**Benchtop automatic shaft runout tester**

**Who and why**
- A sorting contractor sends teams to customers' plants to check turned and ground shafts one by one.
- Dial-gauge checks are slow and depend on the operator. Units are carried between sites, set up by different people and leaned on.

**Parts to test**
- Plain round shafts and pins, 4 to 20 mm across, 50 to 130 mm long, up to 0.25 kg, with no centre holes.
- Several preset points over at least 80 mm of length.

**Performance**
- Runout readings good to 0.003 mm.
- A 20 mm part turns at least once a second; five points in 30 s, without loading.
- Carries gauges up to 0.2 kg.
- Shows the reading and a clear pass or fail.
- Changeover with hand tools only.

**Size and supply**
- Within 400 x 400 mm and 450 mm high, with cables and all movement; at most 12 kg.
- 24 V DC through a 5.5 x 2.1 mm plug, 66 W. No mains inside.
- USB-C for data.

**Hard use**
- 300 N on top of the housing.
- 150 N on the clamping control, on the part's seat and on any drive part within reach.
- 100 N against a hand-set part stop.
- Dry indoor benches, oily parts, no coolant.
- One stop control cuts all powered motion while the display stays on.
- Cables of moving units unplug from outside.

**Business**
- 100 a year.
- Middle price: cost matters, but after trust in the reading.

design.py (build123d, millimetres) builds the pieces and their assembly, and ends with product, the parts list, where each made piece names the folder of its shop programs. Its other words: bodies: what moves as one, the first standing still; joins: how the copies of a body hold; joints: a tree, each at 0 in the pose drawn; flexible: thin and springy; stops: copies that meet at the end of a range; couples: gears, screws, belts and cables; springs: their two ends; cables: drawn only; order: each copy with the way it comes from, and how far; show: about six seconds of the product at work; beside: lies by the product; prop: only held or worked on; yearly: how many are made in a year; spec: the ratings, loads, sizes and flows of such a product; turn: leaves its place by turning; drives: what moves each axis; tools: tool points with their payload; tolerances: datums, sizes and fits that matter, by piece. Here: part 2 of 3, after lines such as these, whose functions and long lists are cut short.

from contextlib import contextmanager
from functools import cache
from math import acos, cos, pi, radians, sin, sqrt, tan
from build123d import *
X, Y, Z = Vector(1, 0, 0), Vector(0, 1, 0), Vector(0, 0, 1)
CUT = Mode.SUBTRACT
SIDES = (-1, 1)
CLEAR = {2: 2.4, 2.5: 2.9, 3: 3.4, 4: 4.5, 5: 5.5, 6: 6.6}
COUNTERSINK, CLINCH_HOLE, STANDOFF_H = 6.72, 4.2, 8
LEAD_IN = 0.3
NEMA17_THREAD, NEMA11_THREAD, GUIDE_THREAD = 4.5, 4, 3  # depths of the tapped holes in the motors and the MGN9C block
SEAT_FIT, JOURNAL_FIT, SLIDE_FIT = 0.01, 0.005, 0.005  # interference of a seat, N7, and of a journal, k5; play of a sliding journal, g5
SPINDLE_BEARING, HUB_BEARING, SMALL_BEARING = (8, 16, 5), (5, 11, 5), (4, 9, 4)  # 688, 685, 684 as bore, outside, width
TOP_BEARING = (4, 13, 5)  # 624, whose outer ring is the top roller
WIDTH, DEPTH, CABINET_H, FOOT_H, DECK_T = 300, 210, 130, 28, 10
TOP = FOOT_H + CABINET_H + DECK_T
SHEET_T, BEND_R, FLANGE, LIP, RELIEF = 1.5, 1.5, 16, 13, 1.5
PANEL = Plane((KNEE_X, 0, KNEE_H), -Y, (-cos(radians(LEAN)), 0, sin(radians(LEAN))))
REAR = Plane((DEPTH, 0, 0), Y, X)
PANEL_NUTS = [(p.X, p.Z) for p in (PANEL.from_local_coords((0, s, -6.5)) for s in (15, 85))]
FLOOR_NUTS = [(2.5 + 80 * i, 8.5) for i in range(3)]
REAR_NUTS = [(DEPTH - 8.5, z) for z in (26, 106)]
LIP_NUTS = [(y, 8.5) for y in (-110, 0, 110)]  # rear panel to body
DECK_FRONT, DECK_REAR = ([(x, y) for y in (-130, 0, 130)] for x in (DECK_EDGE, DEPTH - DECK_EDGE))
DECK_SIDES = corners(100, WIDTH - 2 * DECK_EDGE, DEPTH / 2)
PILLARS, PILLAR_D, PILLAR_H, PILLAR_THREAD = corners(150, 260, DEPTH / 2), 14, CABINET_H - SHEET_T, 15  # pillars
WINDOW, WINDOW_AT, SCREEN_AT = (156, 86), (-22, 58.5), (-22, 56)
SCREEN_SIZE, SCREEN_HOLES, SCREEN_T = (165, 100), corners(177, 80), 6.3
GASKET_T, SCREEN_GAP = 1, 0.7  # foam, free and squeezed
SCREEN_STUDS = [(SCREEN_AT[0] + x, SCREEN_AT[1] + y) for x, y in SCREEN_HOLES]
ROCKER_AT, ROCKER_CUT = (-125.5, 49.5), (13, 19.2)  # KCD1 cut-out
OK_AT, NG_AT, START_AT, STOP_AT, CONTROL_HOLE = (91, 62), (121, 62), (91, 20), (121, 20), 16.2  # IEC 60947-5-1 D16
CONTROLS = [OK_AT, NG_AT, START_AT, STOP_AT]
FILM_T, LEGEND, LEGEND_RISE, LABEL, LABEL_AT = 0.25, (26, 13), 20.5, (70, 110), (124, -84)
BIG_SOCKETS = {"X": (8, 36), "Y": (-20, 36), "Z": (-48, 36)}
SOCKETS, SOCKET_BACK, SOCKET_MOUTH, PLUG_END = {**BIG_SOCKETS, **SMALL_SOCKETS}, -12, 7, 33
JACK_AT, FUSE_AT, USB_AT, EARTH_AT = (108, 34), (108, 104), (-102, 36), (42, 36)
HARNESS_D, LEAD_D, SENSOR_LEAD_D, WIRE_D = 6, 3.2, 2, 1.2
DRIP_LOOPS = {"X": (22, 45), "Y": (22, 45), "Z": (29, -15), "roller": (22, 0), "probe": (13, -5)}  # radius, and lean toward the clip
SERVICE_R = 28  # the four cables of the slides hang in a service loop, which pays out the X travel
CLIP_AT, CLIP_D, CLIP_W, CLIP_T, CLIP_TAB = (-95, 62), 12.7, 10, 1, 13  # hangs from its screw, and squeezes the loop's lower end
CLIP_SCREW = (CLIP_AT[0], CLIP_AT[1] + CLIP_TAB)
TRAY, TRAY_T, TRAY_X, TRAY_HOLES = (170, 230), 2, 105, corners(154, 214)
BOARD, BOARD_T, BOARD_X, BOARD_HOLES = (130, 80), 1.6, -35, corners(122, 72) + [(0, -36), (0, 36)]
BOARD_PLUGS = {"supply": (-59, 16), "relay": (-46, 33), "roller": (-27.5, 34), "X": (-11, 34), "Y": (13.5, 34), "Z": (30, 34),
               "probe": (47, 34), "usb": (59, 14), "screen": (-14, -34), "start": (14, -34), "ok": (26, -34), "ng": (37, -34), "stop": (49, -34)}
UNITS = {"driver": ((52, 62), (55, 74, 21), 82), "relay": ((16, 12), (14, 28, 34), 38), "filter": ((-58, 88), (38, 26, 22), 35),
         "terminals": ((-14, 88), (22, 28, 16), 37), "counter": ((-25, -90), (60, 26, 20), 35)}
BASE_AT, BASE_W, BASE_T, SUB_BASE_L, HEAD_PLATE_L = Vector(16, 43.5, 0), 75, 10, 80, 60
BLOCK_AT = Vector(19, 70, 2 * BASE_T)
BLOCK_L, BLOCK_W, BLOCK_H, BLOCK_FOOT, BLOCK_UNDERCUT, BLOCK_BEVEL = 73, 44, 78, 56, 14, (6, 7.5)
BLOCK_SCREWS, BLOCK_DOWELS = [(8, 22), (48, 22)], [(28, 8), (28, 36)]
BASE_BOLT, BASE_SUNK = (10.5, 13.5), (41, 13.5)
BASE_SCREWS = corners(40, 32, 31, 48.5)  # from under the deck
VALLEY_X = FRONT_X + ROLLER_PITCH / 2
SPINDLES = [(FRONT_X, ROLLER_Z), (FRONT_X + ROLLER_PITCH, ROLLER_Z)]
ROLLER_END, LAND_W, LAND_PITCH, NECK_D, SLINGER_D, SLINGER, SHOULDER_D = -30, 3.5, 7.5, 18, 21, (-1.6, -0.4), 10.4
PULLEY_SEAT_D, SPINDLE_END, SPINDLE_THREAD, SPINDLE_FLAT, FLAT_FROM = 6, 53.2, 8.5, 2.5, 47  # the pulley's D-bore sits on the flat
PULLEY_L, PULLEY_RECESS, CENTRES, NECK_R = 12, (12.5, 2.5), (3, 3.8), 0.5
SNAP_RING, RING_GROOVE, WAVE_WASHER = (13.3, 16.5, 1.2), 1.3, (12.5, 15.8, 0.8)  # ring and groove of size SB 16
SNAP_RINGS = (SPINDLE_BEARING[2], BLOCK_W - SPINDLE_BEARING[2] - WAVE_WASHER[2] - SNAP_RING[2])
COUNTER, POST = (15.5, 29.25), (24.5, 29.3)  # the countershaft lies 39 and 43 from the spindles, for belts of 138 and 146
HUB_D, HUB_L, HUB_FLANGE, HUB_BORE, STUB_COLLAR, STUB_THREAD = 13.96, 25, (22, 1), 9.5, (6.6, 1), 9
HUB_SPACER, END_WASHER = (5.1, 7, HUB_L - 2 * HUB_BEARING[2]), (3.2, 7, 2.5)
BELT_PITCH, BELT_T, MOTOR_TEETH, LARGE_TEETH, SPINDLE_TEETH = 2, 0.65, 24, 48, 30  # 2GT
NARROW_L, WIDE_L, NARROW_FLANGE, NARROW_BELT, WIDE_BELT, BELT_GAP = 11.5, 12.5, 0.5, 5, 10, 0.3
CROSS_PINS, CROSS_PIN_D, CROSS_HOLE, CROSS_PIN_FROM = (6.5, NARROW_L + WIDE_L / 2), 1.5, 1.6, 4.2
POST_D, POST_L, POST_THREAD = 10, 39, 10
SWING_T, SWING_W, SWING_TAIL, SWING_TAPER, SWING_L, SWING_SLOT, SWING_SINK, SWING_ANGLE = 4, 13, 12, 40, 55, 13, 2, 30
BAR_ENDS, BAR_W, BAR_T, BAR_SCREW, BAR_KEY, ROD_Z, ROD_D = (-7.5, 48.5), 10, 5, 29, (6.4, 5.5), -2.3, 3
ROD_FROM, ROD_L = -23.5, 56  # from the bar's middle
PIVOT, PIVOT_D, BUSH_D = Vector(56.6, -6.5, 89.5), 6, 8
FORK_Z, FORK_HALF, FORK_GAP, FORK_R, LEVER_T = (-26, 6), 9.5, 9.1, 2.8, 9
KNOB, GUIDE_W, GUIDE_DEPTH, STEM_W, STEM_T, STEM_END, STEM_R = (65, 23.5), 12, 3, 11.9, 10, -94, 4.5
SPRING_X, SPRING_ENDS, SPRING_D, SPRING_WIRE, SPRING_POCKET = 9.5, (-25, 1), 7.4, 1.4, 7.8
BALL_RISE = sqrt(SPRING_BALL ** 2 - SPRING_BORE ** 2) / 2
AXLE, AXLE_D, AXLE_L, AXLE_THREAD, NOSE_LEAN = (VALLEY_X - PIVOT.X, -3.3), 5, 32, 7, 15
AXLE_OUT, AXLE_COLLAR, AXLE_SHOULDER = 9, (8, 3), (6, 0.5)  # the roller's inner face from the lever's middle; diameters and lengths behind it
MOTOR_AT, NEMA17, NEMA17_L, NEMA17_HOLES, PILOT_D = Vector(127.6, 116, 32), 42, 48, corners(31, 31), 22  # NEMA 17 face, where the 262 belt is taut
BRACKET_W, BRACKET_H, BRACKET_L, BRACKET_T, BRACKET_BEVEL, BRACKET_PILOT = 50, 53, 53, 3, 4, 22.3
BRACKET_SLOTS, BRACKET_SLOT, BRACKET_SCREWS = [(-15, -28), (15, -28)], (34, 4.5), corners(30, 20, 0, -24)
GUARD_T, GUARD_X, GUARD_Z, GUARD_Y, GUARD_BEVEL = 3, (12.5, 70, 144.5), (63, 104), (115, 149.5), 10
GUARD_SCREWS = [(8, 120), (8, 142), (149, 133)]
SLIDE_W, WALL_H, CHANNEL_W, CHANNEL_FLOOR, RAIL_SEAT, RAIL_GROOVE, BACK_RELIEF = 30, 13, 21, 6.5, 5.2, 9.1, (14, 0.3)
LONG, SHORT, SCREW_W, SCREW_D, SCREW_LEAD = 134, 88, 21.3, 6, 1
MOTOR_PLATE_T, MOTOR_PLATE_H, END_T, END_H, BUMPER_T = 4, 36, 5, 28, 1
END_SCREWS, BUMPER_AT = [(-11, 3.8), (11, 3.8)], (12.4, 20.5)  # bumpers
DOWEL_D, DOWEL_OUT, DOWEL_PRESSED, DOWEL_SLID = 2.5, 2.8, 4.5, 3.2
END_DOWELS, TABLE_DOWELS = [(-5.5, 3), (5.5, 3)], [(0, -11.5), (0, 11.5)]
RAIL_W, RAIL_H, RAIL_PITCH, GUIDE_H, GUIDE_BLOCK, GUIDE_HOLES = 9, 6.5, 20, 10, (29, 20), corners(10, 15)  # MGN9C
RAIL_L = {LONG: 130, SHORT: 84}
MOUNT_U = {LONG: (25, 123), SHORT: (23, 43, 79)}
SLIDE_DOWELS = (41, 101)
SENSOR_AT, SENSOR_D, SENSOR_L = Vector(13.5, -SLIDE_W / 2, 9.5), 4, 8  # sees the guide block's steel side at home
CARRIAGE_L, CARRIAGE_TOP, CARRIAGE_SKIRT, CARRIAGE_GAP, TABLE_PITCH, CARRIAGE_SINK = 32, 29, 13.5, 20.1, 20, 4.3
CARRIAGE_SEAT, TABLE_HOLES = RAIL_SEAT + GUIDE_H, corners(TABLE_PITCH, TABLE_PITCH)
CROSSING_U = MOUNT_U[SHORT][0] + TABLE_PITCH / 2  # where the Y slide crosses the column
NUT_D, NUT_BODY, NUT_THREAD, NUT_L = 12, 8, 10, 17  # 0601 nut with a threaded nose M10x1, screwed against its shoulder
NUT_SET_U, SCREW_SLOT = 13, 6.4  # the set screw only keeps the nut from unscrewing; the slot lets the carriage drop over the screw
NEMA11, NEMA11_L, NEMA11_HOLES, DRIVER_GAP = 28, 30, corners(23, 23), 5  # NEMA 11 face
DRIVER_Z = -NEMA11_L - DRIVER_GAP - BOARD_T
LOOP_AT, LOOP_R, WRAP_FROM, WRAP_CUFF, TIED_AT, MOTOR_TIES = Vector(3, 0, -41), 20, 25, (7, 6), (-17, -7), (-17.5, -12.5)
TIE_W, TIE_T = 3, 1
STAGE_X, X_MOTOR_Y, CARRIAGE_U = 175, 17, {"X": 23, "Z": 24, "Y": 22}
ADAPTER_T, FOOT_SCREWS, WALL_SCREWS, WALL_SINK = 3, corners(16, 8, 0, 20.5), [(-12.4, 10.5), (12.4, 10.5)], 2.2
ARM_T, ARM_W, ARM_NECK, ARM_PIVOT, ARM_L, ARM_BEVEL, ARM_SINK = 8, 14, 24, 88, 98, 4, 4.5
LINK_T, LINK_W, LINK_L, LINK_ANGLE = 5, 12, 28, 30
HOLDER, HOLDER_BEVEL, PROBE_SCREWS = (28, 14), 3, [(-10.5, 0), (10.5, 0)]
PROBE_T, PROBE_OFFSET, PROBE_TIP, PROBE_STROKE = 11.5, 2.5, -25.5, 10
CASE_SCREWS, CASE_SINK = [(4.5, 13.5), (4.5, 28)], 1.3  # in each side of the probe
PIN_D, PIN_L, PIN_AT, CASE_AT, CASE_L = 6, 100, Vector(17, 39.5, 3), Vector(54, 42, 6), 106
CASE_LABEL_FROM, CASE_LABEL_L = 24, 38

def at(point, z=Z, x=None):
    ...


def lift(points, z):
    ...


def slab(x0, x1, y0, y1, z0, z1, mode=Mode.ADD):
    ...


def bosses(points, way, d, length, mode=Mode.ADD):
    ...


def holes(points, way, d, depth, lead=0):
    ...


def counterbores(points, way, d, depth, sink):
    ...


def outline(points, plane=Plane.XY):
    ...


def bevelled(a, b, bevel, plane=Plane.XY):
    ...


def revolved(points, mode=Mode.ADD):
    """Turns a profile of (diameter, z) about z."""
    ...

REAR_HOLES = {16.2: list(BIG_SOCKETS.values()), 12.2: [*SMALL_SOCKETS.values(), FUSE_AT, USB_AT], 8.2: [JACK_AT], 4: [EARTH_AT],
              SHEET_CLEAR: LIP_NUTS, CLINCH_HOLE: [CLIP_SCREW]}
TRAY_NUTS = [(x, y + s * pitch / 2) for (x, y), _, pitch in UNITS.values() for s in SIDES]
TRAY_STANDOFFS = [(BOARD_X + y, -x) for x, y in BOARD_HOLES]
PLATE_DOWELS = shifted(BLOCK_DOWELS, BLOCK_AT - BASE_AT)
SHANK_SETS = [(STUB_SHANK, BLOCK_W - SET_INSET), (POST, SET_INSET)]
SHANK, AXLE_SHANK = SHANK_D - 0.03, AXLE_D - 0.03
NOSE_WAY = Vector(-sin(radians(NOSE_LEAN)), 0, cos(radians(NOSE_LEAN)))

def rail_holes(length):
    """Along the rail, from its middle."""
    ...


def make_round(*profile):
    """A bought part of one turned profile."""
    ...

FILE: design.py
def contacts(d, pins, z):
    return [(p.position.X, p.position.Y, z) for p in PolarLocations(d / 4 - 0.5, pins).local_locations]


@cache
def make_round_socket(d, pins):
    """A GX12 or GX16 panel socket; the panel's outside lies at z = 0."""
    with BuildPart() as socket:
        revolved([(0, SOCKET_BACK), (d - 4, SOCKET_BACK), (d - 4, -8), (d, -8), (d, 0), (d + 3, 0), (d + 3, 2), (d, 2),
                  (d, SOCKET_MOUTH), (d - 3.4, SOCKET_MOUTH), (d - 3.4, -2), (0, -2)])
        bosses(contacts(d, pins, -2), Z, 1, 6)
    return socket.part


@cache
def make_round_plug(d, pins):
    """Its plug, with coupling ring and cord clamp."""
    with BuildPart() as plug:
        revolved([(0, -1), (d - 3.5, -1), (d - 3.5, SOCKET_MOUTH), (d, SOCKET_MOUTH), (d, 3), (d + 2.5, 3), (d + 2.5, 11),
                  (d - 1, 11), (d - 1, 22), (d - 4, 26), (d - 4, PLUG_END), (0, PLUG_END)])
        holes(contacts(d, pins, -1), Z, 1.1, 6)
    return plug.part


# ================================================================ Bought units

def tip_d(teeth):
    return teeth * BELT_PITCH / pi - 0.5


def toothed(teeth, z, length):
    with BuildSketch(Plane.XY.offset(z)) as wheel:
        Circle(tip_d(teeth) / 2)
        with PolarLocations(tip_d(teeth) / 2 - 0.2, teeth, 180 / teeth):
            Circle(0.55, mode=CUT)
    extrude(wheel.sketch, length)


@cache
def make_spindle_pulley():
    with BuildPart() as pulley:
        revolved([(0, 0), (SHOULDER_D, 0), (SHOULDER_D, 0.5), (22, 0.5), (22, 1.5), (0, 1.5)])
        toothed(SPINDLE_TEETH, 1.5, PULLEY_L - 1.5)
        holes([(0, 0, 0)], Z, PULLEY_SEAT_D + 0.03, PULLEY_L)
        slab(SPINDLE_FLAT + 0.02, 4, -2, 2, FLAT_FROM + 0.5 - BLOCK_W, PULLEY_L)
        holes([(0, 0, PULLEY_L)], -Z, *PULLEY_RECESS)
    return pulley.part


@cache
def make_counter_pulley():
    with BuildPart() as pulley:
        bosses([(0, 0, 0)], Z, 22, NARROW_FLANGE)
        toothed(SPINDLE_TEETH, NARROW_FLANGE, NARROW_L - NARROW_FLANGE)
        holes([(0, 0, NARROW_L)], -Z, round(HUB_D), NARROW_L, LEAD_IN)
        holes([(0, 0, CROSS_PINS[0])], X, CROSS_HOLE, 10)
    return pulley.part


def make_flanged_pulley(teeth, bore, cross_hole, ways):
    with BuildPart() as pulley:
        bosses([(0, 0, 0), (0, 0, WIDE_L - 1)], Z, round(tip_d(teeth) + 3), 1)
        toothed(teeth, 1, WIDE_L - 2)
        holes([(0, 0, WIDE_L)], -Z, bore, WIDE_L, LEAD_IN)
        for way in ways:
            holes([(0, 0, WIDE_L / 2)], way, cross_hole, tip_d(teeth))
    return pulley.part


@cache
def make_belt(teeth_a, teeth_b, distance, width):
    """Round pulleys at the origin and at x = distance. Teeth are drawn on the free spans only"""
    ra, rb = tip_d(teeth_a) / 2 + 0.02, tip_d(teeth_b) / 2 + 0.02
    turn = acos((ra - rb) / distance)
    with BuildPart() as belt:
        with BuildSketch():
            for grow, mode in ((BELT_T, Mode.ADD), (0, CUT)):
                a = Vector(cos(turn), sin(turn)) * (ra + grow)
                b = Vector(cos(turn), sin(turn)) * (rb + grow) + X * distance
                with BuildLine():
                    ThreePointArc(a, (-ra - grow, 0), (a.X, -a.Y))
                    Line((a.X, -a.Y), (b.X, -b.Y))
                    ThreePointArc((b.X, -b.Y), (distance + rb + grow, 0), b)
                    Line(b, a)
                make_face(mode=mode)
            span = [a + (b - a).normalized() * s for s in range(5, int((b - a).length) - 4, BELT_PITCH)]
            with Locations(*[(p.X, s * p.Y) for p in span for s in SIDES]):
                Circle(0.55)
        extrude(amount=width / 2, both=True)
    return belt.part


def stepper_stator(size, length, bolts, thread, depth, rotor_d, shaft_d):
    """A hybrid stepper: two end bells and the stack between; its face at z = 0, the shaft toward +z."""
    bell = size / 5
    extrude(bevelled(size, size, size / 14), -bell)
    extrude(bevelled(size - 0.2, size - 0.2, size / 8, Plane.XY.offset(-bell)), 2 * bell - length)
    extrude(bevelled(size, size, size / 14, Plane.XY.offset(-length)), bell)
    revolved([(0, 0), (PILOT_D - 0.05, 0), (PILOT_D - 0.05, 1.7), (PILOT_D - 0.65, 2), (0, 2)])
    holes([(0, 0, -bell)], -Z, rotor_d + 0.3, length - 2 * bell)
    holes([(0, 0, 2)], -Z, shaft_d + 0.06, length + 2)
    holes(lift(bolts, 0), -Z, thread, depth)


def stepper_rotor(size, length, rotor_d, shaft_d, back, front):
    bosses([(0, 0, back)], Z, shaft_d, front - back)
    bosses([(0, 0, -size / 5 - 0.05)], -Z, rotor_d, length - 2 * size / 5 - 0.1)


@cache
def make_roller_motor():
    with BuildPart() as motor:
        stepper_stator(NEMA17, NEMA17_L, NEMA17_HOLES, 3, NEMA17_THREAD, 25, 5)
        holes([(0, 0, -NEMA17_L)], Z, 10, 2)
        holes(lift(NEMA17_HOLES, -NEMA17_L), Z, 6, 2.5)
        bosses(lift(NEMA17_HOLES, 0.5 - NEMA17_L), Z, 5, 2)
        slab(NEMA17 / 2, NEMA17 / 2 + 4, -8, 8, 1 - NEMA17_L, 8 - NEMA17_L)
    return motor.part


@cache
def make_roller_rotor():
    with BuildPart() as rotor:
        stepper_rotor(NEMA17, NEMA17_L, 25, 5, 1 - NEMA17_L, 23)
        slab(2, 3, -3, 3, 8, 23, CUT)
    return rotor.part


@cache
def make_slide_motor():
    with BuildPart() as motor:
        stepper_stator(NEMA11, NEMA11_L, NEMA11_HOLES, 2.5, NEMA11_THREAD, 15, SCREW_D)
        holes(lift(NEMA11_HOLES, -NEMA11_L), Z, 2.5, 5)
        slab(-7.98, 7.98, -NEMA11 / 2, 3 - NEMA11 / 2, 1 - NEMA11_L, 5 - NEMA11_L, CUT)
    return motor.part


@cache
def make_slide_driver():
    """Its outer side at z = 0; the angle sensor faces the rotor's magnet."""
    with BuildPart() as driver:
        extrude(bevelled(NEMA11, NEMA11, 1), BOARD_T)
        holes(lift(NEMA11_HOLES, 0), Z, 2.7, BOARD_T)
        slab(-2.5, 2.5, -2, 2, BOARD_T, BOARD_T + 1.5)
        slab(-5, 2, -2, 5, -1.4, 0)
        for y in (-5, 0, 5):
            slab(-12.5, -8.5, y - 1.5, y + 1.5, -2.5, 0)
        for x in (-4, 3):  # keys that set the bus address
            slab(x - 2, x + 2, 10, 13, -1.5, 0)
            bosses([(x, 11.5, -1.5)], -Z, 1.8, 0.6)
    return driver.part


@cache
def make_plug(ways, deep, high):
    """A keyed 2 mm wire plug; the wires leave toward +x."""
    with BuildPart() as plug:
        slab(0, deep, -ways - 1, ways + 1, 0, high)
        for k in range(ways):
            slab(deep - 1, deep, 2 * k - ways + 0.4, 2 * k - ways + 1.6, 1, high - 1, CUT)
    return plug.part


@cache
def make_ball_screw(length):
    """The slide motor's own shaft: rotor, screw and the far bearing's journal in one. The ball track is not drawn"""
    end, (bore, _, width) = MOTOR_PLATE_T + length, SMALL_BEARING
    with BuildPart() as screw:
        stepper_rotor(NEMA11, NEMA11_L, 15, SCREW_D, -NEMA11_L - 0.5, end)
        chamfer(screw.edges().group_by(Axis.Z)[-1], LEAD_IN)
        bosses([(0, 0, end)], Z, bore + JOURNAL_FIT, width)
        chamfer(screw.edges().group_by(Axis.Z)[-1], LEAD_IN)
    return screw.part


@cache
def make_ball_nut():
    """From its outer face, which has a slot for the spanner."""
    bore, body = SCREW_D + 0.06, NUT_D - 0.02
    with BuildPart() as nut:
        revolved([(bore, 0), (body, 0), (body, NUT_BODY), (NUT_THREAD, NUT_BODY), (NUT_THREAD, NUT_L - 0.5), (NUT_THREAD - 1, NUT_L), (bore, NUT_L)])
        slab(-NUT_D, NUT_D, -0.8, 0.8, 0, 1, CUT)
    return nut.part


@cache
def make_rail(length):
    half = RAIL_L[length] / 2
    with BuildPart() as rail:
        slab(-half, half, -RAIL_W / 2, RAIL_W / 2, 0, RAIL_H)
        for s in SIDES:
            slab(-half, half, s * 3.7, s * RAIL_W, 3.8, 5.4, CUT)
        counterbores([(u, 0, RAIL_H) for u in rail_holes(length)], -Z, 3, RAIL_H, 3.3)
    return rail.part


@cache
def make_guide_block():
    half, side = GUIDE_BLOCK[0] / 2, GUIDE_BLOCK[1] / 2
    with BuildPart() as block:
        slab(-9.5, 9.5, -side, side, 2, GUIDE_H)
        slab(-half, half, 0.3 - side, side - 0.3, 2, GUIDE_H - 0.3)  # ball returns and wipers
        slab(-half, half, -RAIL_W / 2 - 0.03, RAIL_W / 2 + 0.03, 0, RAIL_H + 0.3, CUT)
        for s in SIDES:
            slab(-half, half, s * 3.7, s * 5, 3.8, 5.4)  # the rows of balls, preloaded in the rail's grooves
        holes(lift(GUIDE_HOLES, GUIDE_H), -Z, 3, GUIDE_THREAD)
    return block.part


def strap(points, r, width=TIE_W):
    """A band drawn tight round circles of radius r at the corners of a convex outline."""
    for grow, mode in ((TIE_T, Mode.ADD), (0, CUT)):
        with BuildSketch() as loop:
            Polygon(*points, align=None)
            offset(amount=r + grow)
        extrude(loop.sketch, width / 2, both=True, mode=mode)


@cache
def make_cable_tie():
    """Round a slide motor's stack, its type plate and its harness."""
    r = HARNESS_D / 2
    a = (NEMA11 - 0.2) / 2 - r
    with BuildPart() as tie:
        strap([(a + FILM_T, -a), (a + FILM_T, a), (-a, a), TIED_AT, (-a, -a)], r)
        slab(TIED_AT[0] - r - 5, TIED_AT[0] - r - 0.5, TIED_AT[1] - 2.5, TIED_AT[1] + 2.5, -2.2, 2.2)
    return tie.part


@cache
def make_bundle_tie(a, b):
    """Round a cable of diameter a at the origin, and one of diameter b beside it on x."""
    with BuildPart() as tie:
        for grow, mode in ((2 * TIE_T, Mode.ADD), (0, CUT)):
            with BuildSketch() as loop:
                with Locations((b / 2, 0)):
                    SlotOverall(a + b + grow, a + grow)
            extrude(loop.sketch, TIE_W / 2, both=True, mode=mode)
        slab(a / 2 + b + 0.5, a / 2 + b + 5, -2.5, 2.5, -2.2, 2.2)
    return tie.part


@cache
def make_cable_clip():
    """A P-clip about its screw; the panel lies at z = 0."""
    with BuildPart() as clip:
        slab(-5, CLIP_TAB, -CLIP_W / 2, CLIP_W / 2, 0, 2 * CLIP_T)
        for d, mode in ((CLIP_D + 2 * CLIP_T, Mode.ADD), (CLIP_D, CUT)):
            bosses([(CLIP_TAB, -CLIP_W / 2, CLIP_D / 2 + CLIP_T + 0.1)], Y, d, CLIP_W, mode)
        holes([(0, 0, 0)], Z, CLEAR[3], 2 * CLIP_T)
    return clip.part


@cache
def make_probe():
    """About its plunger, z = 0 at its two screws; x to the rear, y toward the holder."""
    side = PROBE_T / 2
    with BuildPart() as probe:
        slab(-8.5, 7.5, -side, side, 3.5, 35.5)
        chamfer(probe.edges(), 0.5)
        slab(-4.8, 7.5, -side, side, -3.5, 4)
        slab(PROBE_OFFSET - 14, PROBE_OFFSET + 14, side - 4, side, -3.5, 3.5)
        bosses([(3.5, 0, 35.5)], Z, 7, 8.5)
        bosses([(-3.5, 0, 35.5)], Z, 4.5, 2)
        bosses([(0, 0, -3.5)], -Z, 8, 2)
        holes([(PROBE_OFFSET + x, side, 0) for x, _ in PROBE_SCREWS], -Y, CLEAR[3], 4)
        holes([(0, 0, -5.5)], Z, 4.05, 18)
        holes([(0, 0, 12)], Z, 6.2, 2 + PROBE_STROKE)
        for s in SIDES:
            for d, depth in ((3.5, CASE_SINK), (1.6, CASE_SINK + 3.8)):
                holes([(x, s * side, z) for x, z in CASE_SCREWS], Y * -s, d, depth)
    return probe.part


def make_plunger():
    return make_round((0, PROBE_TIP), (1, PROBE_TIP), (2.4, PROBE_TIP + 0.8), (4.8, PROBE_TIP + 6), (4.8, PROBE_TIP + 8), (4, PROBE_TIP + 8),
                      (4, 12), (6, 12), (6, 14), (0, 14))


@cache
def make_screen():
    with BuildPart() as screen:
        Box(*SCREEN_SIZE, SCREEN_T, align=(Align.CENTER, Align.CENTER, Align.MAX))
    return screen.part


@cache
def make_screen_board():
    with BuildPart() as board:
        slab(-94, 94, -48, 48, -BOARD_T, 0)
        holes(lift(SCREEN_HOLES, 0), -Z, CLEAR[3], BOARD_T)
        slab(-30, -10, -10, 10, -BOARD_T - 2, 0)
        slab(0, 16, -16, -8, -BOARD_T - 6, 0)
    return board.part


@cache
def make_control_body(depth):
    """The body of a 16 mm lamp or button: bezel, threaded barrel, contact block and two tabs."""
    with BuildPart() as body:
        revolved([(0, -depth), (14, -depth), (14, -12), (16, -12), (16, 0), (19, 0), (19, 5), (18, 6), (12.1, 6), (12.1, -6), (0, -6)])
        for s in SIDES:
            slab(s * 2.75, s * 3.25, -1.4, 1.4, -depth - 6, -depth)
    return body.part


def make_lens(gap=0):
    return make_round((0, -3), (12, -3), (12, 6 + gap), (17, 6 + gap), (17, 10), (15.5, 11), (14, 11), (13.4, 10.5), (0, 11.1))


@cache
def make_mushroom():
    with BuildPart() as head:
        revolved([(0, -3), (12, -3), (12, 8), (20, 8), (20, 13), (24, 14), (24, 18), (21, 19.5), (0, 20.3)])
        with BuildSketch(Plane.XY.offset(13)):
            with PolarLocations(12.3, 24):
                Circle(0.8)
        extrude(amount=7, mode=CUT)
    return head.part


@cache
def make_rocker_body():
    with BuildPart() as body:
        slab(-7.5, 7.5, -10.5, 10.5, 0, 2)
        chamfer(body.edges().group_by(Axis.Z)[-1], 0.6)
        slab(-6.4, 6.4, -9.5, 9.5, -12, 0)
        slab(-5.1, 5.1, -8, 8, -6, 2, CUT)
        holes([(-6, 0, 0)], X, 2.1, 12)
        for s in SIDES:
            extrude(outline([(s * 9.5, -SHEET_T - 0.05), (s * 10, -SHEET_T - 0.05), (s * 9.5, -6)], Plane.YZ), 2, both=True)  # snap wings
            slab(-2.4, 2.4, s * 3.1, s * 3.9, -18, -12)
    return body.part


@cache
def make_rocker():
    with BuildPart() as rocker:
        extrude(outline([(-7, -2), (7, -2), (7, 3), (6.2, 5.5), (0, 3.2), (-7, 2.6)], Plane.YZ), 5, both=True)
        bosses([(-5.9, 0, 0)], X, 2, 11.8)
    return rocker.part


@cache
def make_boxed_unit(name):
    """A cased electrical unit on two ears."""
    _, (a, b, high), pitch = UNITS[name]
    with BuildPart() as unit:
        slab(-a / 2, a / 2, -b / 2, b / 2, 0, high)
        chamfer(unit.edges().group_by(Axis.Z)[-1], 0.8)
        slab(-6, 6, -pitch / 2 - 4, pitch / 2 + 4, 0, 2)
        holes([(0, s * pitch / 2, 0) for s in SIDES], Z, CLEAR[3], 2)
        if name == "driver":
            for s in SIDES:
                slab(s * 17, s * 25, -15, 15, high, high + 7)  # plug-in terminals
            for k in range(-3, 4):
                slab(4 * k - 1, 4 * k + 1, -30, 30, high - 3, high, CUT)
        if name == "terminals":
            for k in (-1, 0, 1):
                slab(-a / 2, a / 2, 9 * k - 3.7, 9 * k + 3.7, high - 7, high, CUT)
                bosses([(s * 5.5, 9 * k, high - 7) for s in SIDES], Z, 6, 3)
    return unit.part


@cache
def make_mains_adapter():
    with BuildPart() as adapter:
        slab(-28, 28, -70, 70, 0, 33)
        fillet(adapter.edges(), 4)
        bosses([(0, 70, 16)], Y, 8, 12)
        slab(-11, 11, -70, -56, 8, 25, CUT)  # IEC 60320 inlet
    return adapter.part


# ================================================================ Where each copy stands, in the order of assembly

places, bodies, joins, order = {}, {"frame": []}, [], [[]]


def fit(piece, where, way=None, travel=20, body="frame", **step):
    """Adds copies of a piece and names them. Without a way they go in with the step before."""
    where = where if isinstance(where, list) else [where]
    names = [f"{piece}-{len(places.get(piece, [])) + k + 1}" for k in range(len(where))]
    places.setdefault(piece, []).extend(where)
    bodies.setdefault(body, []).extend(names)
    if not order[-1]:
        order[-1].append({"put": list(names)})
    elif way is None and not step:
        order[-1][-1]["put"].extend(names)
    else:
        order[-1].append({"put": list(names), **({} if way is None else {"from": list(way), "travel": travel}), **step})
    return names if len(names) > 1 else names[0]


@contextmanager
def group(name, way, travel, **step):
    """What is fitted inside is built aside, and then goes in as one."""
    order.append([])
    yield
    steps = order.pop()
    order[-1].extend([{"group": name, "steps": steps}, {"put": [f"@{name}"], "from": list(way), "travel": travel, **step}])


def join(copies, other, how):
    joins.extend([copy, other, how] for copy in (copies if isinstance(copies, list) else [copies]))


def spot(frame, *point):
    return (frame * Pos(*point)).position


def heading(frame, way):
    return spot(frame, *way) - frame.position


def fasten(piece, frame, points, way, body="frame", travel=25, **step):
    """Round parts at points of a frame; each points, and comes from, along way."""
    return fit(piece, [frame * at(p, way) for p in points], heading(frame, way), travel, body, **step)


def bearing(size, place, way, housing, shaft, travel=15):
    return fit(f"Bearing {size} outer ring", place, way, travel, housing), fit(f"Bearing {size} inner ring", place, body=shaft)


cabinet = Pos(0, 0, FOOT_H)
panel, rear, deck = cabinet * PANEL.location, cabinet * REAR.location, Pos(0, 0, TOP)
outward = PANEL.z_dir
shell = fit("Cabinet body", cabinet)
for s in SIDES:
    join(fasten("Clinch nut", cabinet, [(x, s * (WIDTH / 2 - SHEET_T), z) for x, z in PANEL_NUTS + FLOOR_NUTS], Y * -s, path=[Y * -s * 10, X * 60 + Z * 20, Z * 130]), shell, "press")
join(fasten("Clinch nut", cabinet, lift(DECK_FRONT, CABINET_H - SHEET_T), -Z), shell, "press")
join(fasten("Clinch nut", rear, lift(LIP_NUTS, -2 * SHEET_T), -Z), shell, "press")
join(fit("Screen stud", [panel * at(p, -Z) for p in lift(SCREEN_STUDS, 0)], outward), shell, "press")
join(fasten("Standoff", cabinet * Pos(TRAY_X, 0), lift(TRAY_HOLES, 0), Z), shell, "press")

fasten("Screen spacer", panel, lift(SCREEN_STUDS, -SHEET_T), -Z)
join(fit("Screen gasket", panel * Pos(*SCREEN_AT, -SHEET_T - GASKET_T), -outward), shell, "glue")
screen = panel * Pos(*SCREEN_AT, -SHEET_T - SCREEN_GAP)
fit("Touch screen", screen, -outward, 20)
fit("Screen board", screen * Pos(0, 0, -SCREEN_T))
fasten("Nut M3", screen, lift(SCREEN_HOLES, -SCREEN_T - BOARD_T), -Z)
rocker = panel * Pos(*ROCKER_AT)
join(fit("Power switch", rocker, outward, 25), shell, "snap")
fit("Power rocker", rocker, body="rocker")
for name, cap, where, moving in (("OK lamp", "OK lens", OK_AT, "frame"), ("NG lamp", "NG lens", NG_AT, "frame"),
                                 ("Start switch", "Start button", START_AT, "start button"), ("Emergency stop switch", "Emergency stop button", STOP_AT, "stop button")):
    fit(name, panel * Pos(*where), outward, 45)
    fit(cap, panel * Pos(*where), body=moving)
fasten("Ring nut M16x1", panel, lift(CONTROLS, -SHEET_T), -Z, travel=36)
join(fit("Legend", [panel * Pos(x, y + LEGEND_RISE) for x, y in [*CONTROLS, ROCKER_AT]], outward), shell, "glue")

tray = cabinet * Pos(TRAY_X, 0, STANDOFF_H)
board = tray * at((BOARD_X, 0, STANDOFF_H), Z, -Y)
unit = {name: tray * Pos(*middle, TRAY_T) for name, (middle, _, _) in UNITS.items()}
with group("electrics", Z, 140):
    plate = fit("Electrical plate", tray)
    join(fasten("Standoff", tray, lift(TRAY_STANDOFFS, 0), Z), plate, "press")
    join(fasten("Clinch nut", tray, lift(TRAY_NUTS, 0), -Z), plate, "press")
    fit("Controller board", board, Z)
    fasten("Pan screw M3x6", board, lift(BOARD_HOLES, BOARD_T), Z)
    for piece, name in (("Roller driver", "driver"), ("Stop relay", "relay"), ("Supply filter", "filter"), ("Terminal strip", "terminals"), ("Probe counter", "counter")):
        fit(piece, unit[name], Z, 40)
    fasten("Pan screw M3x6", tray, lift(TRAY_NUTS, TRAY_T + 2), Z, travel=40)
fasten("Pan screw M3x6", tray, lift(TRAY_HOLES, TRAY_T), Z)

fasten("Pillar", cabinet, lift(PILLARS, SHEET_T), Z, travel=140)
fasten("Rubber foot", cabinet, lift(PILLARS, 0), -Z)
fasten("Cap screw M6x16", cabinet, lift(PILLARS, -4), -Z, travel=45)

with group("rear panel", X, 50):
    back = fit("Rear panel", cabinet)
    for s in SIDES:
        join(fasten("Clinch nut", cabinet, [(x, s * (WIDTH / 2 - SHEET_T), z) for x, z in REAR_NUTS], Y * -s), back, "press")
    join(fasten("Clinch nut", cabinet, lift(DECK_REAR, CABINET_H - SHEET_T), -Z), back, "press")
    join(fit("Earth stud", rear * at((*EARTH_AT, 0), -Z), X), back, "press")
    fasten("Washer M4", rear, [(*EARTH_AT, -SHEET_T)], -Z)
    fasten("Lock nut M4", rear, [(*EARTH_AT, -SHEET_T - 0.8)], -Z)
    join(fasten("Clinch nut", rear, [(*CLIP_SCREW, -SHEET_T)], -Z), back, "press")
    for piece, points in (("Socket GX16", BIG_SOCKETS.values()), ("Socket GX12", [SOCKETS["probe"]]), ("Roller socket", [SOCKETS["roller"]]),
                          ("Fuse holder", [FUSE_AT]), ("USB socket", [USB_AT]), ("Supply socket", [JACK_AT])):
        fasten(piece, rear, lift(points, 0), Z, travel=40)
    for piece, d in (("Ring nut M16x1", 16.2), ("Ring nut M12x1", 12.2), ("Ring nut M8x1", 8.2)):
        fasten(piece, rear, lift(REAR_HOLES[d], -SHEET_T), -Z, travel=35)
fasten("Pan screw M3x6", rear, lift(LIP_NUTS, 0), Z)

base = deck * Pos(BASE_AT)
with group("deck", Z, 40):
    fit("Deck", deck)
    sub_base = fit("Sub-base", base, Z)
    join(fasten("Dowel 4x32", base, lift(PLATE_DOWELS, -6), Z), sub_base, "press")
    fasten("Cap screw M5x16", base, lift(BASE_SCREWS, -DECK_T), -Z)
    join(fit("Deck label", deck * Pos(*LABEL_AT), Z), "Deck-1", "glue")
fasten("Cap screw M6x16", deck, lift(PILLARS, -6.5), Z)
fasten("Cap screw M3x10", deck, lift(DECK_FRONT + DECK_REAR, -3.5), Z)
join(fasten("Screw seal", deck, lift(DECK_FRONT, 0), Z), "Deck-1", "glue")

# ---- Slides. Screws and nuts of slides, spindles and pulleys are set with threadlocker, which has no join
joints, couples, drives, stops = [], [], [], []
slide = {"X": deck * at((STAGE_X, X_MOTOR_Y, 0), Z, -Y)}
table = {"X": slide["X"] * Pos(CARRIAGE_U["X"], 0, CARRIAGE_TOP)}
slide["Z"] = at(spot(table["X"], SCREW_W, 0, ADAPTER_T + END_T + LONG + MOTOR_PLATE_T), Y, -Z)
table["Z"] = slide["Z"] * Pos(CARRIAGE_U["Z"], 0, CARRIAGE_TOP)
slide["Y"] = at(table["Z"].position + X * CROSSING_U, Y, -X)
table["Y"] = slide["Y"] * Pos(CARRIAGE_U["Y"], 0, CARRIAGE_TOP)
motor, sensor = {}, {}
CARRIER = {"X": "frame", "Z": "column", "Y": "cross slide"}


def on_loop(angle, v=0):
    """A place on the harness's loop over a slide driver, in the motor's frame; z runs along the harness."""
    out = Vector(cos(radians(angle)), 0, -sin(radians(angle)))
    return at(LOOP_AT + out * LOOP_R + Y * v, Y.cross(out))


def fit_drive(axis, length, moving, plug_way):
    """The motor comes with its screw and nut. The far bearing is pressed on while the shaft's rear end is still bare to be backed up."""
    frame, fixed, turning = slide[axis], CARRIER[axis], f"{axis} screw"
    along, near = heading(frame, X), frame * Plane.YZ.location
    face = motor[axis] = at(spot(near, 0, SCREW_W, 0), along, plug_way)
    with group(f"{axis} motor", -along, length + 20):
        stator = fit("Slide motor", face, body=fixed)
        screw = fit(f"{axis} ball screw", face, body=turning)
        nut = fit(f"{axis} ball nut", frame * at((CARRIAGE_U[axis] + CARRIAGE_L / 2, 0, SCREW_W), -X, Z), body=moving)
        mount = fit("Motor plate", near, along, length + 20, fixed)
        fasten("Cap screw M2.5x5", face, lift(NEMA11_HOLES, MOTOR_PLATE_T - 2.5), Z, fixed)
        _, inner = bearing(684, face * Pos(0, 0, MOTOR_PLATE_T + length), along, fixed, turning)
        join(inner, screw, "press")
        bumper = fit("Bumper", near * at((*BUMPER_AT, MOTOR_PLATE_T), -Z), along, body=fixed)
        join(bumper, mount, "glue")
        join(fasten("Encoder magnet", face, [(0, 0, -NEMA11_L - 0.5)], -Z, turning), screw, "glue")
        fasten("Driver spacer", face, lift(NEMA11_HOLES, -NEMA11_L), -Z, fixed)
        driver = fit("Slide driver", face * Pos(0, 0, DRIVER_Z), -along, body=fixed)
        fasten("Pan screw M2.5x10", face, lift(NEMA11_HOLES, DRIVER_Z), -Z, fixed)
        # Each soldered socket and its removable plug are one piece, and the motor's plug is a push fit
        join(fit("Harness plug", face * at((8, 0, DRIVER_Z), -Z, X), -along, body=fixed), driver, "solder")
        join(fit("Phase plug", face * at((0, -8, DRIVER_Z), -Z, -Y), -along, body=fixed), driver, "solder")
        join(fit("Motor plug", face * at((0, 3 - NEMA11 / 2, 1 - NEMA11_L), Z, -Y), heading(face, -Y), body=fixed), stator, "press")
        join(fit("Motor type plate", face * at((NEMA11 / 2 - 0.1, 0, -NEMA11_L / 2), X, Y), plug_way, body=fixed), stator, "glue")
    fasten("Cap screw M3x10", near, lift(END_SCREWS, 0), -Z, fixed, 50)
    return stator, screw, nut, bumper

def fit_end(piece, far, body):
    with group(f"{piece.lower()} on the {body}", heading(far, Z), 20):
        end = fit(piece, far, body=body)
        bumper = fit("Bumper", far * Pos(*BUMPER_AT), heading(far, -Z), body=body)
        join(bumper, end, "glue")
    fasten("Cap screw M3x8", far, lift(END_SCREWS, END_T - 3.2), Z, body)
    return bumper


def fit_slide(axis, length, moving, plug_way, speed):
    """The column gets its foot first and its motor last; a lying slide gets its motor before it is screwed down."""
    frame, fixed, turning = slide[axis], CARRIER[axis], f"{axis} screw"
    along, across, up = (heading(frame, way) for way in (X, Y, Z))
    near, far = frame * Plane.YZ.location, frame * Plane.YZ.offset(MOTOR_PLATE_T + length).location
    rail, carriage = frame * Pos(MOTOR_PLATE_T + length / 2, 0, RAIL_SEAT), frame * Pos(CARRIAGE_U[axis], 0, 0)
    size = "Long" if length == LONG else "Short"
    standing = axis == "Z"

    with group(f"{axis} base", Z if standing else up, 30):
        channel = fit(f"{size} slide base", frame, body=fixed)
        join(fit("Dowel 2.5x6", [near * at(p, Z) for p in lift(END_DOWELS, MOTOR_PLATE_T - DOWEL_OUT)], -along, body=fixed), channel, "press")
        join(fit("Dowel 2.5x6", [far * at(p, -Z) for p in lift(END_DOWELS, DOWEL_OUT)], along, body=fixed), channel, "press")
        sensor[axis] = frame * at((SENSOR_AT.X, -CHANNEL_W / 2, SENSOR_AT.Z), -Y)
        join(fit("Home sensor", sensor[axis], -across, body=fixed), channel, "glue")
        fit(f"{size} rail", rail, up, body=fixed)
        fasten("Cap screw M3x8", rail, [(u, 0, RAIL_H - 3.3) for u in rail_holes(length)], Z, fixed)
        if standing:
            far_bumper = fit_end("Column foot", far, fixed)
            fasten("Cap screw M2x8", far, lift(WALL_SCREWS, END_T - WALL_SINK), Z, fixed)
        else:
            stator, screw, nut, near_bumper = fit_drive(axis, length, moving, plug_way)
    if standing:
        fasten("Cap screw M3x5", far, lift(FOOT_SCREWS, 3), -Z, fixed)
        fit("Guide block", carriage * Pos(0, 0, RAIL_SEAT), -along, 50, moving)
        stator, screw, nut, near_bumper = fit_drive(axis, length, moving, plug_way)
    else:
        fasten("Cap screw M3x10" if axis == "X" else "Cap screw M3x8", frame, [(u, s * TABLE_PITCH / 2, 3.5) for u in MOUNT_U[length][:2] for s in SIDES], Z, fixed)
        fit("Guide block", carriage * Pos(0, 0, RAIL_SEAT), along, length + 20, moving)
        far_bumper = fit_end("End plate", far, fixed)

    # The nut is run out of the way, the carriage is dropped over the screw, and the nut is screwed back into it
    with group(f"{axis} carriage", up, 30, aside={nut: list(along * (NUT_L + 2))}):
        saddle = fit("Carriage", carriage, body=moving)
        dowel, stands = ("Dowel 2.5x10", DOWEL_OUT + ADAPTER_T) if axis == "X" else ("Dowel 2.5x6", DOWEL_OUT)
        join(fit(dowel, [carriage * at(p, -Z) for p in lift(TABLE_DOWELS, CARRIAGE_TOP + stands)], up, body=moving), saddle, "press")
    fasten("Cap screw M3x12", carriage, lift(GUIDE_HOLES, CARRIAGE_TOP - CARRIAGE_SINK), Z, moving)
    fasten("Set screw M3x8", carriage, [(NUT_SET_U, NUT_D / 2 + 8, SCREW_W)], Y, moving)
    fit("Harness cuff", motor[axis] * on_loop(WRAP_FROM) * Pos(0, 0, -WRAP_CUFF[1] / 2), body=fixed, in_place="threaded")
    if axis != "X":  # the harnesses that move are tied to their motors, so that nothing pulls on a plug
        join(fit("Cable tie", [motor[axis] * Pos(0, 0, z) for z in MOTOR_TIES], body=fixed, in_place="tied"), stator, "tie")

    home = MOTOR_PLATE_T + BUMPER_T + CARRIAGE_L / 2 - CARRIAGE_U[axis]
    ends = [home, home + length - CARRIAGE_L - 2 * BUMPER_T]
    joints.extend([{"name": axis, "type": "slide", "on": fixed, "moves": moving, "at": spot(carriage, 0, 0, SCREW_W), "axis": along, "range": ends},
                   {"name": turning, "type": "hinge", "on": fixed, "moves": turning, "at": motor[axis].position, "axis": along}])
    stops.extend({"joint": axis, "at": u, "between": [saddle, bumper]} for u, bumper in zip(ends, (near_bumper, far_bumper)))
    couples.append({"follows": turning, "drive": axis, "ratio": -360 / SCREW_LEAD, "between": [screw, nut], "unit": True})
    # 0.015 N m at full speed and 0.036 N m from rest, through a 1 mm lead at 90%.
    drives.append({"joint": axis, "by": [stator, screw], "rated": 80, "peak": 200, "speed": speed, "brake": False})


join(fasten("Dowel 3x8", slide["X"], [(u, 0, -4) for u in SLIDE_DOWELS], Z), "Deck-1", "press")
fit_slide("X", LONG, "column", Z, 30)
fit("Column adapter", table["X"], Z, body="column")
fasten("Countersunk screw M3x8", table["X"], lift(TABLE_HOLES, ADAPTER_T), Z, "column")
fit_slide("Z", LONG, "cross slide", -X, 20)
fit_slide("Y", SHORT, "arm", Z, 20)

# ---- Arm and probe. For short parts the holder is screwed to the link's outer face, which brings the probe over the rollers
link = table["Y"] * Pos(ARM_PIVOT, 0, ARM_T) * Rot(0, 0, LINK_ANGLE)
holder = link * Pos(LINK_L, 0, -ARM_T) * Rot(0, 0, -LINK_ANGLE)
probe = Pos(spot(holder, PROBE_OFFSET, 0, -PROBE_T / 2))
with group("arm", Y, 40):
    fit("Probe arm", table["Y"], body="arm")
    fasten("Cap screw M4x16", link, [(0, 0, 4 - ARM_T)], -Z, "arm")
    fit("Probe link", link, Y, body="link")
    link_nut = fasten("Lock nut M4", link, [(0, 0, LINK_T)], Z, "arm")
    fit("Probe holder", holder, -Y, body="holder")
    holder_screw = fasten("Button screw M4x12", link, [(LINK_L, 0, LINK_T)], Z, "holder")
    fit("Probe", probe, -Y, body="holder")
    fit("Probe plunger", probe, body="plunger")
    fasten("Probe gland nut", probe, [(0, 0, -3.5)], -Z, "holder")
    for s in SIDES:
        fasten("Pan screw M1.6x3", probe, [(x, s * (PROBE_T / 2 - CASE_SINK), z) for x, z in CASE_SCREWS], Y * s, "holder", 5)
    fasten("Cap screw M3x10", holder, lift(PROBE_SCREWS, -4), -Z, "holder")
    join(fit("Probe type plate", probe * at((-8.5, 0, 19.5), -X, Y), -X, body="holder"), "Probe-1", "glue")
fasten("Cap screw M3x8", table["Y"], lift(TABLE_HOLES, ARM_T - ARM_SINK), Z, "arm")

# ---- Roller head
block = deck * Pos(BLOCK_AT)
spindle = {name: block * at((x, 0, z), Y, Z) for name, (x, z) in zip(("front roller", "rear roller"), SPINDLES)}
stub = block * at((COUNTER[0], BLOCK_W, COUNTER[1]), Y, Z)
hub = stub * Pos(0, 0, STUB_COLLAR[1])
post = block * at((POST[0], 0, POST[1]), -Y, X)
swing = post * Pos(0, 0, POST_L) * Rot(0, 0, -SWING_ANGLE)
bar = block * Pos(VALLEY_X, BLOCK_W / 2, BLOCK_H)
stop_rod = bar * at((0, ROD_FROM, ROD_Z), Y, -X)
pivot = block * Pos(PIVOT)
axle = pivot * at((AXLE[0], -AXLE_OUT, AXLE[1]), -Y)
knob = block * at((KNOB[0], GUIDE_DEPTH - STEM_T, KNOB[1]), -Y)
with group("head", Z, 30):
    fit("Head block", block)
    fit("Head plate", base * Pos(0, 0, BASE_T), -Z)
    fasten("Cap screw M5x16", block, lift(BLOCK_SCREWS, 5.5 - BASE_T), -Z)
    for z, way in zip(SNAP_RINGS, (-Y, Y)):
        fit("Snap ring", [frame * Pos(0, 0, z) for frame in spindle.values()], way, 15)
fasten("Thick washer M5", base, [(*BASE_BOLT, 2 * BASE_T)], Z)
fasten("Cap screw M5x20", base, [(*BASE_BOLT, 2 * BASE_T + 3)], Z)
fasten("Cap screw M5x12", base, [(*BASE_SUNK, 2 * BASE_T - 5.5)], Z)
# The four bearings are sorted to like runout, within 0.5 um.
# Each spindle's two go on with the marks of their inner rings' high points in line, so that the overhang does not magnify them.
# The short belts go on with one roller's high side and the other's low side against the master pin, so that the two cancel at its crest
for name, frame in spindle.items():
    with group(name, -Y, 70):
        roller = fit("Support roller", frame, body=name)
        _, inner = bearing(688, frame, Y, "frame", name, 60)
        join(inner, roller, "press")
        fit("Inner spacer", frame * Pos(0, 0, SPINDLE_BEARING[2]), Y, 60, name)
    fit("Wave washer", frame * Pos(0, 0, SNAP_RINGS[1] + SNAP_RING[2]), Y, 25)
    bearing(688, frame * Pos(0, 0, BLOCK_W - SPINDLE_BEARING[2]), Y, "frame", name, 25)
    fit("Spindle pulley", frame * Pos(0, 0, BLOCK_W), Y, body=name)
    recess = BLOCK_W + PULLEY_L - PULLEY_RECESS[1]
    fasten("Large washer M3", frame, [(0, 0, recess)], Z, name)
    fasten("Button screw M3x8", frame, [(0, 0, recess + 0.8)], Z, name)
with group("countershaft", Y, 30):
    fit("Counter hub", hub, body="countershaft")
    # The pulleys are bonded and pinned: a press fit would close the thin hub on its bearings
    join(fit("Large pulley", hub * Pos(0, 0, NARROW_L), -Y, 30, "countershaft"), "Counter hub-1", "glue")
    join(fit("Counter pulley", hub, -Y, body="countershaft"), "Counter hub-1", "glue")
    for piece, z in zip(("Cross pin 1.5x4", "Cross pin 1.5x10"), CROSS_PINS):
        join(fasten(piece, hub, [(CROSS_PIN_FROM, 0, z)], X, "countershaft"), "Counter hub-1", "glue")
    join(bearing(685, hub, -Y, "countershaft", "frame")[0], "Counter hub-1", "press")
    fit("Hub spacer", hub * Pos(0, 0, HUB_BEARING[2]), Y, 30)
    join(bearing(685, hub * Pos(0, 0, HUB_L - HUB_BEARING[2]), Y, "countershaft", "frame")[0], "Counter hub-1", "press")
    fit("Counter stub", stub, -Y, 35)
    fasten("Thick washer M3", hub, [(0, 0, HUB_L)], Z)
    fasten("Cap screw M3x10", hub, [(0, 0, HUB_L + END_WASHER[2])], Z)
fit("Stop post", post, -Y)
fasten("Set screw M4x10", block, [(x - SHANK / 2 - 10, y, z) for (x, z), y in SHANK_SETS], -X)
fit("Stop bar", bar, Z)
fasten("Washer M4", bar, [(BAR_SCREW, 0, BAR_T)], Z)
fasten("Button screw M4x12", bar, [(BAR_SCREW, 0, BAR_T + 0.8)], Z)
with group("stop rod", -Y, 90):
    fit("Stop rod", stop_rod, body="stop rod")
    join(fit("Stop paddle", stop_rod, -Y, body="stop rod"), "Stop rod-1", "press")
rod_screw = fasten("Cap screw M3x10", bar, [(0, 0, ROD_Z + ROD_D / 2 + 10)], Z)
with group("lever", Z, 90):
    fit("Upright", pivot, body="upright")
    fit("Lever spring", pivot * Pos(SPRING_X, 0, SPRING_ENDS[0]), Z, 35, "upright")
    fit("Spring ball", pivot * Pos(SPRING_X, 0, SPRING_ENDS[1] + BALL_RISE), Z, body="lever")
    with group("lever arm", Z, 25):
        fit("Lever", pivot, body="lever")
        join(fasten("Lever bush", pivot, [(0, LEVER_T / 2, 0)], -Y, "lever"), "Lever-1", "press")
    join(fit("Pivot pin", pivot * at((0, -FORK_HALF, 0), Y), -Y, 25, "upright"), "Upright-1", "press")
    with group("top roller", -Y, 35):
        fit("Top axle", axle, body="top axle")
        fit("Top roller", axle, -Y, body="top roller")
        join(fit("Bearing 624 inner ring", axle, body="top axle"), "Top axle-1", "press")
        fasten("Pan screw M2.5x6", axle, [(0, 0, TOP_BEARING[2])], Z, "top axle")
    axle_screw = fasten("Cap screw M3x8", pivot, [Vector(AXLE[0], 0, AXLE[1]) + NOSE_WAY * (AXLE_D / 2 + 8)], NOSE_WAY, "lever")
fit("Thumb screw", knob, -Y, 25, "thumb screw")
fit("Swing stop", swing, -Y, body="swing stop")
swing_screw = fasten("Cap screw M4x10", post, [(0, 0, POST_L + SWING_T - SWING_SINK)], Z)

# ---- Roller drive. Its cover goes on after the side covers, as it hides one of their screws
bracket = deck * Pos(MOTOR_AT.X, MOTOR_AT.Y)
roller_motor = deck * at(MOTOR_AT, Y, X)
motor_pulley = roller_motor * Pos(0, 0, hub.position.Y + NARROW_L - MOTOR_AT.Y)
fit("Motor bracket", bracket, Z)
fasten("Washer M4", bracket, lift(BRACKET_SCREWS, BRACKET_T), Z)
fasten("Button screw M4x12", bracket, lift(BRACKET_SCREWS, BRACKET_T + 0.8), Z)
fit("Roller motor", roller_motor, -Y, 30)
fit("Roller rotor", roller_motor, body="roller rotor")
fasten("Cap screw M3x6", roller_motor, lift(NEMA17_HOLES, BRACKET_T), Z)
fit("Motor pulley", motor_pulley, Y, body="roller rotor")
for way, tip_r in ((X, 2), (Y, 2.5)):  # one on the shaft's flat, one square to it
    fasten("Set screw M3x4", motor_pulley, [way * (tip_r + 4) + Z * WIDE_L / 2], way, "roller rotor")
belt_span = {}
inboard = NARROW_FLANGE + 0.1 + NARROW_BELT / 2
# The belts are endless. The short ones slide on over the spindle pulleys' open ends with the stub turned up;
# the long one goes on together with the motor pulley, with the motor pushed forward in its slots
for piece, other, z in (("Rear belt", spindle["rear roller"], inboard), ("Front belt", spindle["front roller"], inboard + NARROW_BELT + BELT_GAP),
                        ("Motor belt", roller_motor, NARROW_L + WIDE_L / 2)):
    way = Vector(other.position.X - hub.position.X, 0, other.position.Z - hub.position.Z)
    belt_span[piece] = way.length
    fit(piece, at(spot(hub, 0, 0, z), Y, way), in_place="threaded")

# ---- Covers, supply, and what lies on the deck
for s, piece in ((1, "Left cover"), (-1, "Right cover")):
    cover = cabinet * Pos(0, s * (WIDTH / 2 + SHEET_T))
    with group(piece.lower(), Y * s, 30):
        name = fit(piece, cover)
        join(fasten("Clinch nut", cabinet, [(x, y, CABINET_H - SHEET_T) for x, y in DECK_SIDES if y * s > 0], -Z), name, "press")
    fasten("Pan screw M3x6", cover, [(x, 0, z) for x, z in PANEL_NUTS + FLOOR_NUTS + REAR_NUTS], Y * s)
fasten("Cap screw M3x10", deck, lift(DECK_SIDES, -3.5), Z)
fit("Belt cover", deck, Z, 130)
fasten("Cap screw M4x10", deck, lift(GUARD_SCREWS, GUARD_T), Z)
fasten("Plug GX16", rear, lift(BIG_SOCKETS.values(), 0), Z)
fasten("Plug GX12", rear, [(*SOCKETS["probe"], 0)], Z)
fasten("Roller plug", rear, [(*SOCKETS["roller"], 0)], Z)
clip = rear * Pos(*CLIP_SCREW) * Rot(0, 0, -90)
fit("Cable clip", clip, X)
fasten("Pan screw M3x6", clip, [(0, 0, 2 * CLIP_T)], Z)
join(fasten("Supply plug", rear, [(*JACK_AT, 2)], Z), "Supply socket-1", "press")  # a push fit, held by the contact spring
adapter = Pos(DEPTH + 45, -5, 0)
fit("Mains adapter", adapter, X, 60)
fit("Master pin", deck * at(PIN_AT, -Y), Z, body="workpiece")
case = deck * at(CASE_AT, -Y)
with group("pin case", -Y, 60):
    fit("Pin case", case * Pos(0, 0, 2))
    join(fit("Pin case label", case * Pos(0, 0, CASE_LABEL_FROM), Y, 70), "Pin case-1", "glue")
    for z, way in ((0, Z), (CASE_L, -Z)):
        cap = fit("Pin case cap", case * at((0, 0, z), way), heading(case, -way))
        joins.extend([[cap, "Pin case-1", "press"], [cap, "Deck-1", "rests"]])  # the caps are pushed on by hand


# ================================================================ Wiring

def cable(d, finish, first, *stations):
    """From one terminal to another. A terminal is (body, point, way out); between them stand points, each run led by its body's name."""
    *stations, last = stations
    body, through = first[0], [list(first)]
    for station in stations:
        if isinstance(station, str):
            body = station
        else:
            through.append([body, station])
    through.append([last[0], last[1], -last[2]])
    for before, here, after in zip(through, through[1:-1], through[2:]):
        a, b = here[1] - before[1], after[1] - here[1]
        here.append((a / a.length ** 2 + b / b.length ** 2).normalized())
    return {"d": d, "finish": finish, "through": through}


def terminal(frame, point, way, body="frame"):
    return body, spot(frame, *point), heading(frame, way)


def above(*points):
    """Points given by their height above the deck."""
    return [spot(deck, *p) for p in points]


def on_board(plug, x=0, y=0):
    return terminal(board * Pos(*BOARD_PLUGS[plug]), (x, y, BOARD_T + 6), Z)


def on_sensor(axis):
    return terminal(sensor[axis], (0, 0, SENSOR_L), Z, CARRIER[axis])


def on_unit(name, x, y, above_top=0):
    return terminal(unit[name], (x, y, UNITS[name][1][2] + above_top), Z)


def on_strip(side, way):
    return on_unit("terminals", 5.5 * side, 9 * way, -4)


def on_driver(axis, way):
    """Where a wire leaves one of the eight ways of a slide's harness plug."""
    return terminal(motor[axis], (19.5, 2 * way - 7, DRIVER_Z - 2.4), X, CARRIER[axis])


def in_cuff(axis, way, v=0):
    """The mouth of the cuff in which a harness's wrap begins, and the way into the wrap (1) or out to the plug (-1)."""
    return terminal(motor[axis] * on_loop(WRAP_FROM, v), (0, 0, -WRAP_CUFF[1] / 2), Z * way, CARRIER[axis])


def to_cuff(axis, way):
    return spot(motor[axis], 23.6, 0.7 * (2 * way - 7), DRIVER_Z - 5.6)


def over_driver(axis):
    """From the cuff over the driver, and through the ties on the motor."""
    loop = [(motor[axis] * on_loop(angle, TIED_AT[1] * (angle - 50) / 130)).position for angle in (55, 90, 125, 160)]
    return [*loop, *[spot(motor[axis], *TIED_AT, z) for z in (-30, *MOTOR_TIES)]]


def through_clip(angle, d=HARNESS_D):
    """Round the service loop and through the clip on the rear panel, at a place in the bundle."""
    r = (CLIP_D - d) / 2
    bend, out = SERVICE_R - r * cos(radians(angle)), CLIP_D / 2 + CLIP_T + r * sin(radians(angle))
    y, z = CLIP_AT[0] - CLIP_W / 2, CLIP_AT[1] + SERVICE_R
    loop = [spot(rear, y - bend * sin(radians(a)), z - bend * cos(radians(a)), out) for a in (90, 45, 0)]
    return ["frame", *loop, spot(rear, y + CLIP_W, z - bend, out)]


def tagged(piece, body, point, way, side=None, length=0):
    """A tie or marker on a cable; gives its place."""
    place = deck * at(point, way, side)
    fit(piece, place * Pos(0, 0, -length / 2), body=body, in_place="threaded" if length else "tied")
    return place


def through(place, x=0, length=TIE_W):
    return [spot(place, x, 0, s * length / 2) for s in SIDES]


def to_plug(name):
    """The drip loop behind the cabinet, and the plug at its end."""
    r, lean = DRIP_LOOPS[name]
    plug = rear * Pos(*SOCKETS[name], PLUG_END) * Rot(0, 0, lean)
    loop = [spot(plug, 0, r * (1 - cos(radians(a))), r * sin(radians(a))) for a in (135, 90, 45)]
    return [*loop, terminal(plug, (0, 0, 0), Z)]


def on_socket(name):
    return terminal(rear, (*SOCKETS[name], SOCKET_BACK), -Z)


def twin_lead(plug, control, depth, *stations):
    """Two wires from a plug on the controller to the two tabs of a lamp or switch."""
    return [cable(1.5, finish, on_board(plug, 1.25 * s), *[p + Z * s for p in stations], terminal(panel * Pos(*control), (3 * s, 0, -depth), -Z))
            for s, finish in zip(SIDES, (RED, BLUE))]


BLACK, RED, BLUE, SHEATH, EARTH = "black rubber", "#c0281e plastic", "#1c46b0 plastic", "grey plastic", "#7fb530 plastic"
GREEN, YELLOW = "#1c7a48 plastic", "#d8c020 plastic"
# The probe's lead is tied to the Z harness twice, and the spare length of the Z sensor's lead in a coil
BESIDE, MARKER = (HARNESS_D + LEAD_D) / 2, (SENSOR_LEAD_D + 0.2, 4, 16)
upper_tie = tagged("Bundle tie", "column", (203, -46, 123), (0.1, -0.3, -1), (1, -0.5, 0.25))
lower_tie = tagged("Bundle tie", "column", (208, -62, 75), (0.1, -0.3, -1), (1, -0.5, 0.25))
coil_tie = tagged("Lead tie", "column", (168, -34, 171), -X, -Y)
z_marker = tagged("Lead marker", "column", (200, -27, 148), (0.2, -0.6, -0.8), length=MARKER[2])
y_marker = tagged("Lead marker", "cross slide", (232, 3, 124), (0.8, 0, -0.6), length=MARKER[2])

# Supply rails:
#   24 V, 5 A from the adapter: socket, 4 A fuse, rocker, filter, terminal strip, controller, where a series MOSFET blocks wrong polarity.
#   24 V motor rail, 3 A peak for all four motors, but 2 A as the controller never runs the rollers and the slides together:
#     from the controller's soft-start switch through the stop relay (10 A) and back, then a fuse for each driver
#     (1 A a slide, 2 A the rollers). The emergency stop's NC contact feeds the relay's coil, so it cuts all four drivers while the logic stays on.
#     The controller senses that, and opens the switch too. The relay closes dead, before the switch; at each reset the controller
#     reads the rail with the relay off, and so finds a welded contact.
#   5 V, 1 A from the controller's converter for the screen and the roller driver's inputs; 3.3 V, 0.1 A for the logic.
#   No mains enters the cabinet; the earth stud bonds the chassis to the filter's case, and is no protective earth.
# Loads and their cables:
#   X, Y, Z motors (0.67 A a phase, 0.5 A from the rail) and their magnetic encoders: the driver board on each motor, by its phase lead.
#     Each harness unplugs at the rear panel, and brings motor rail, 0 V and the RS-485 pair. Each driver has its own address,
#     so any harness may go into any of the three sockets. No axis has a brake.
#   Home sensors (10 mA): three cores to the home input of that axis' driver, in the harness plug's other ways.
#   Roller motor (1.5 A a phase, 1 A from the rail): the 2.2 A roller driver, which takes step, direction and enable from the controller.
#   Probe: the probe counter, on the second RS-485 port. Screen: serial. Lamps: open drain outputs. Start, stop: inputs.
cables = [
    cable(LEAD_D, BLACK, terminal(probe, (-3.5, 0, 37.5), Z, "holder"), "arm", *above((70, 13, 214), (79, -8, 200)), "cross slide", *above((80, -30, 174), (88, -47, 139)),
          "column", *above((106, -65, 114), (128, -80, 107), (154, -93, 118), (178, -90, 139), (193, -72, 150), (204, -53, 141)),
          *through(upper_tie, BESIDE), *through(lower_tie, BESIDE), *above((217, -81, 18)),
          *through_clip(180, LEAD_D), *above((220, -81, -82)), *to_plug("probe")),
    cable(HARNESS_D, BLACK, in_cuff("Z", 1), *over_driver("Z"), *above((195, -19, 168), (199, -34, 146)), *through(upper_tie), *through(lower_tie),
          *above((218, -75, 17)), *through_clip(120), *above((232, -51, -51)), *to_plug("Z")),
    cable(HARNESS_D, BLACK, in_cuff("Y", 1), *over_driver("Y"), *above((205, 15, 127), (197, 12, 108)),
          "column", *above((198, 2, 81), (204, -20, 60), (207, -52, 38), (213, -75, 9)),
          *through_clip(240), *above((218, -74, -79), (252, -51, -74)), *to_plug("Y")),
    cable(HARNESS_D, BLACK, in_cuff("X", 1), *above((177, 83, 38), (187, 93, 26), (199, 86, 11), (203, 62, 5), (202, 0, 5), (205, -34, 6), (213, -62, 3)),
          *above((218, -98, -17), (218, -113, -26)), *through_clip(0), *above((215, -75, -73), (254, -22, -75)), *to_plug("X")),
    *[cable(WIRE_D, finish, on_driver(axis, way), to_cuff(axis, way), in_cuff(axis, -1, way - 3))
      for axis in motor for way, finish in enumerate((RED, BLACK, BLUE, YELLOW), 1)],
    cable(LEAD_D, BLACK, terminal(roller_motor, (NEMA17 / 2 + 4, 0, 4.5 - NEMA17_L), X), *above((175, 70, 27), (212, 63, 14), (240, 62, -18)), *to_plug("roller")),
    cable(4, SHEATH, on_socket("X"), Vector(160, -4, 80), Vector(122, -6, 88), on_board("X")),
    cable(4, SHEATH, on_socket("Y"), Vector(128, -19, 80), on_board("Y")),
    cable(4, SHEATH, on_socket("Z"), Vector(128, -38, 80), on_board("Z")),
    cable(LEAD_D, SHEATH, on_socket("probe"), Vector(124, -88, 80), on_unit("counter", 20, 0)),
    cable(LEAD_D, SHEATH, on_socket("roller"), on_unit("driver", 21, 0, 7)),
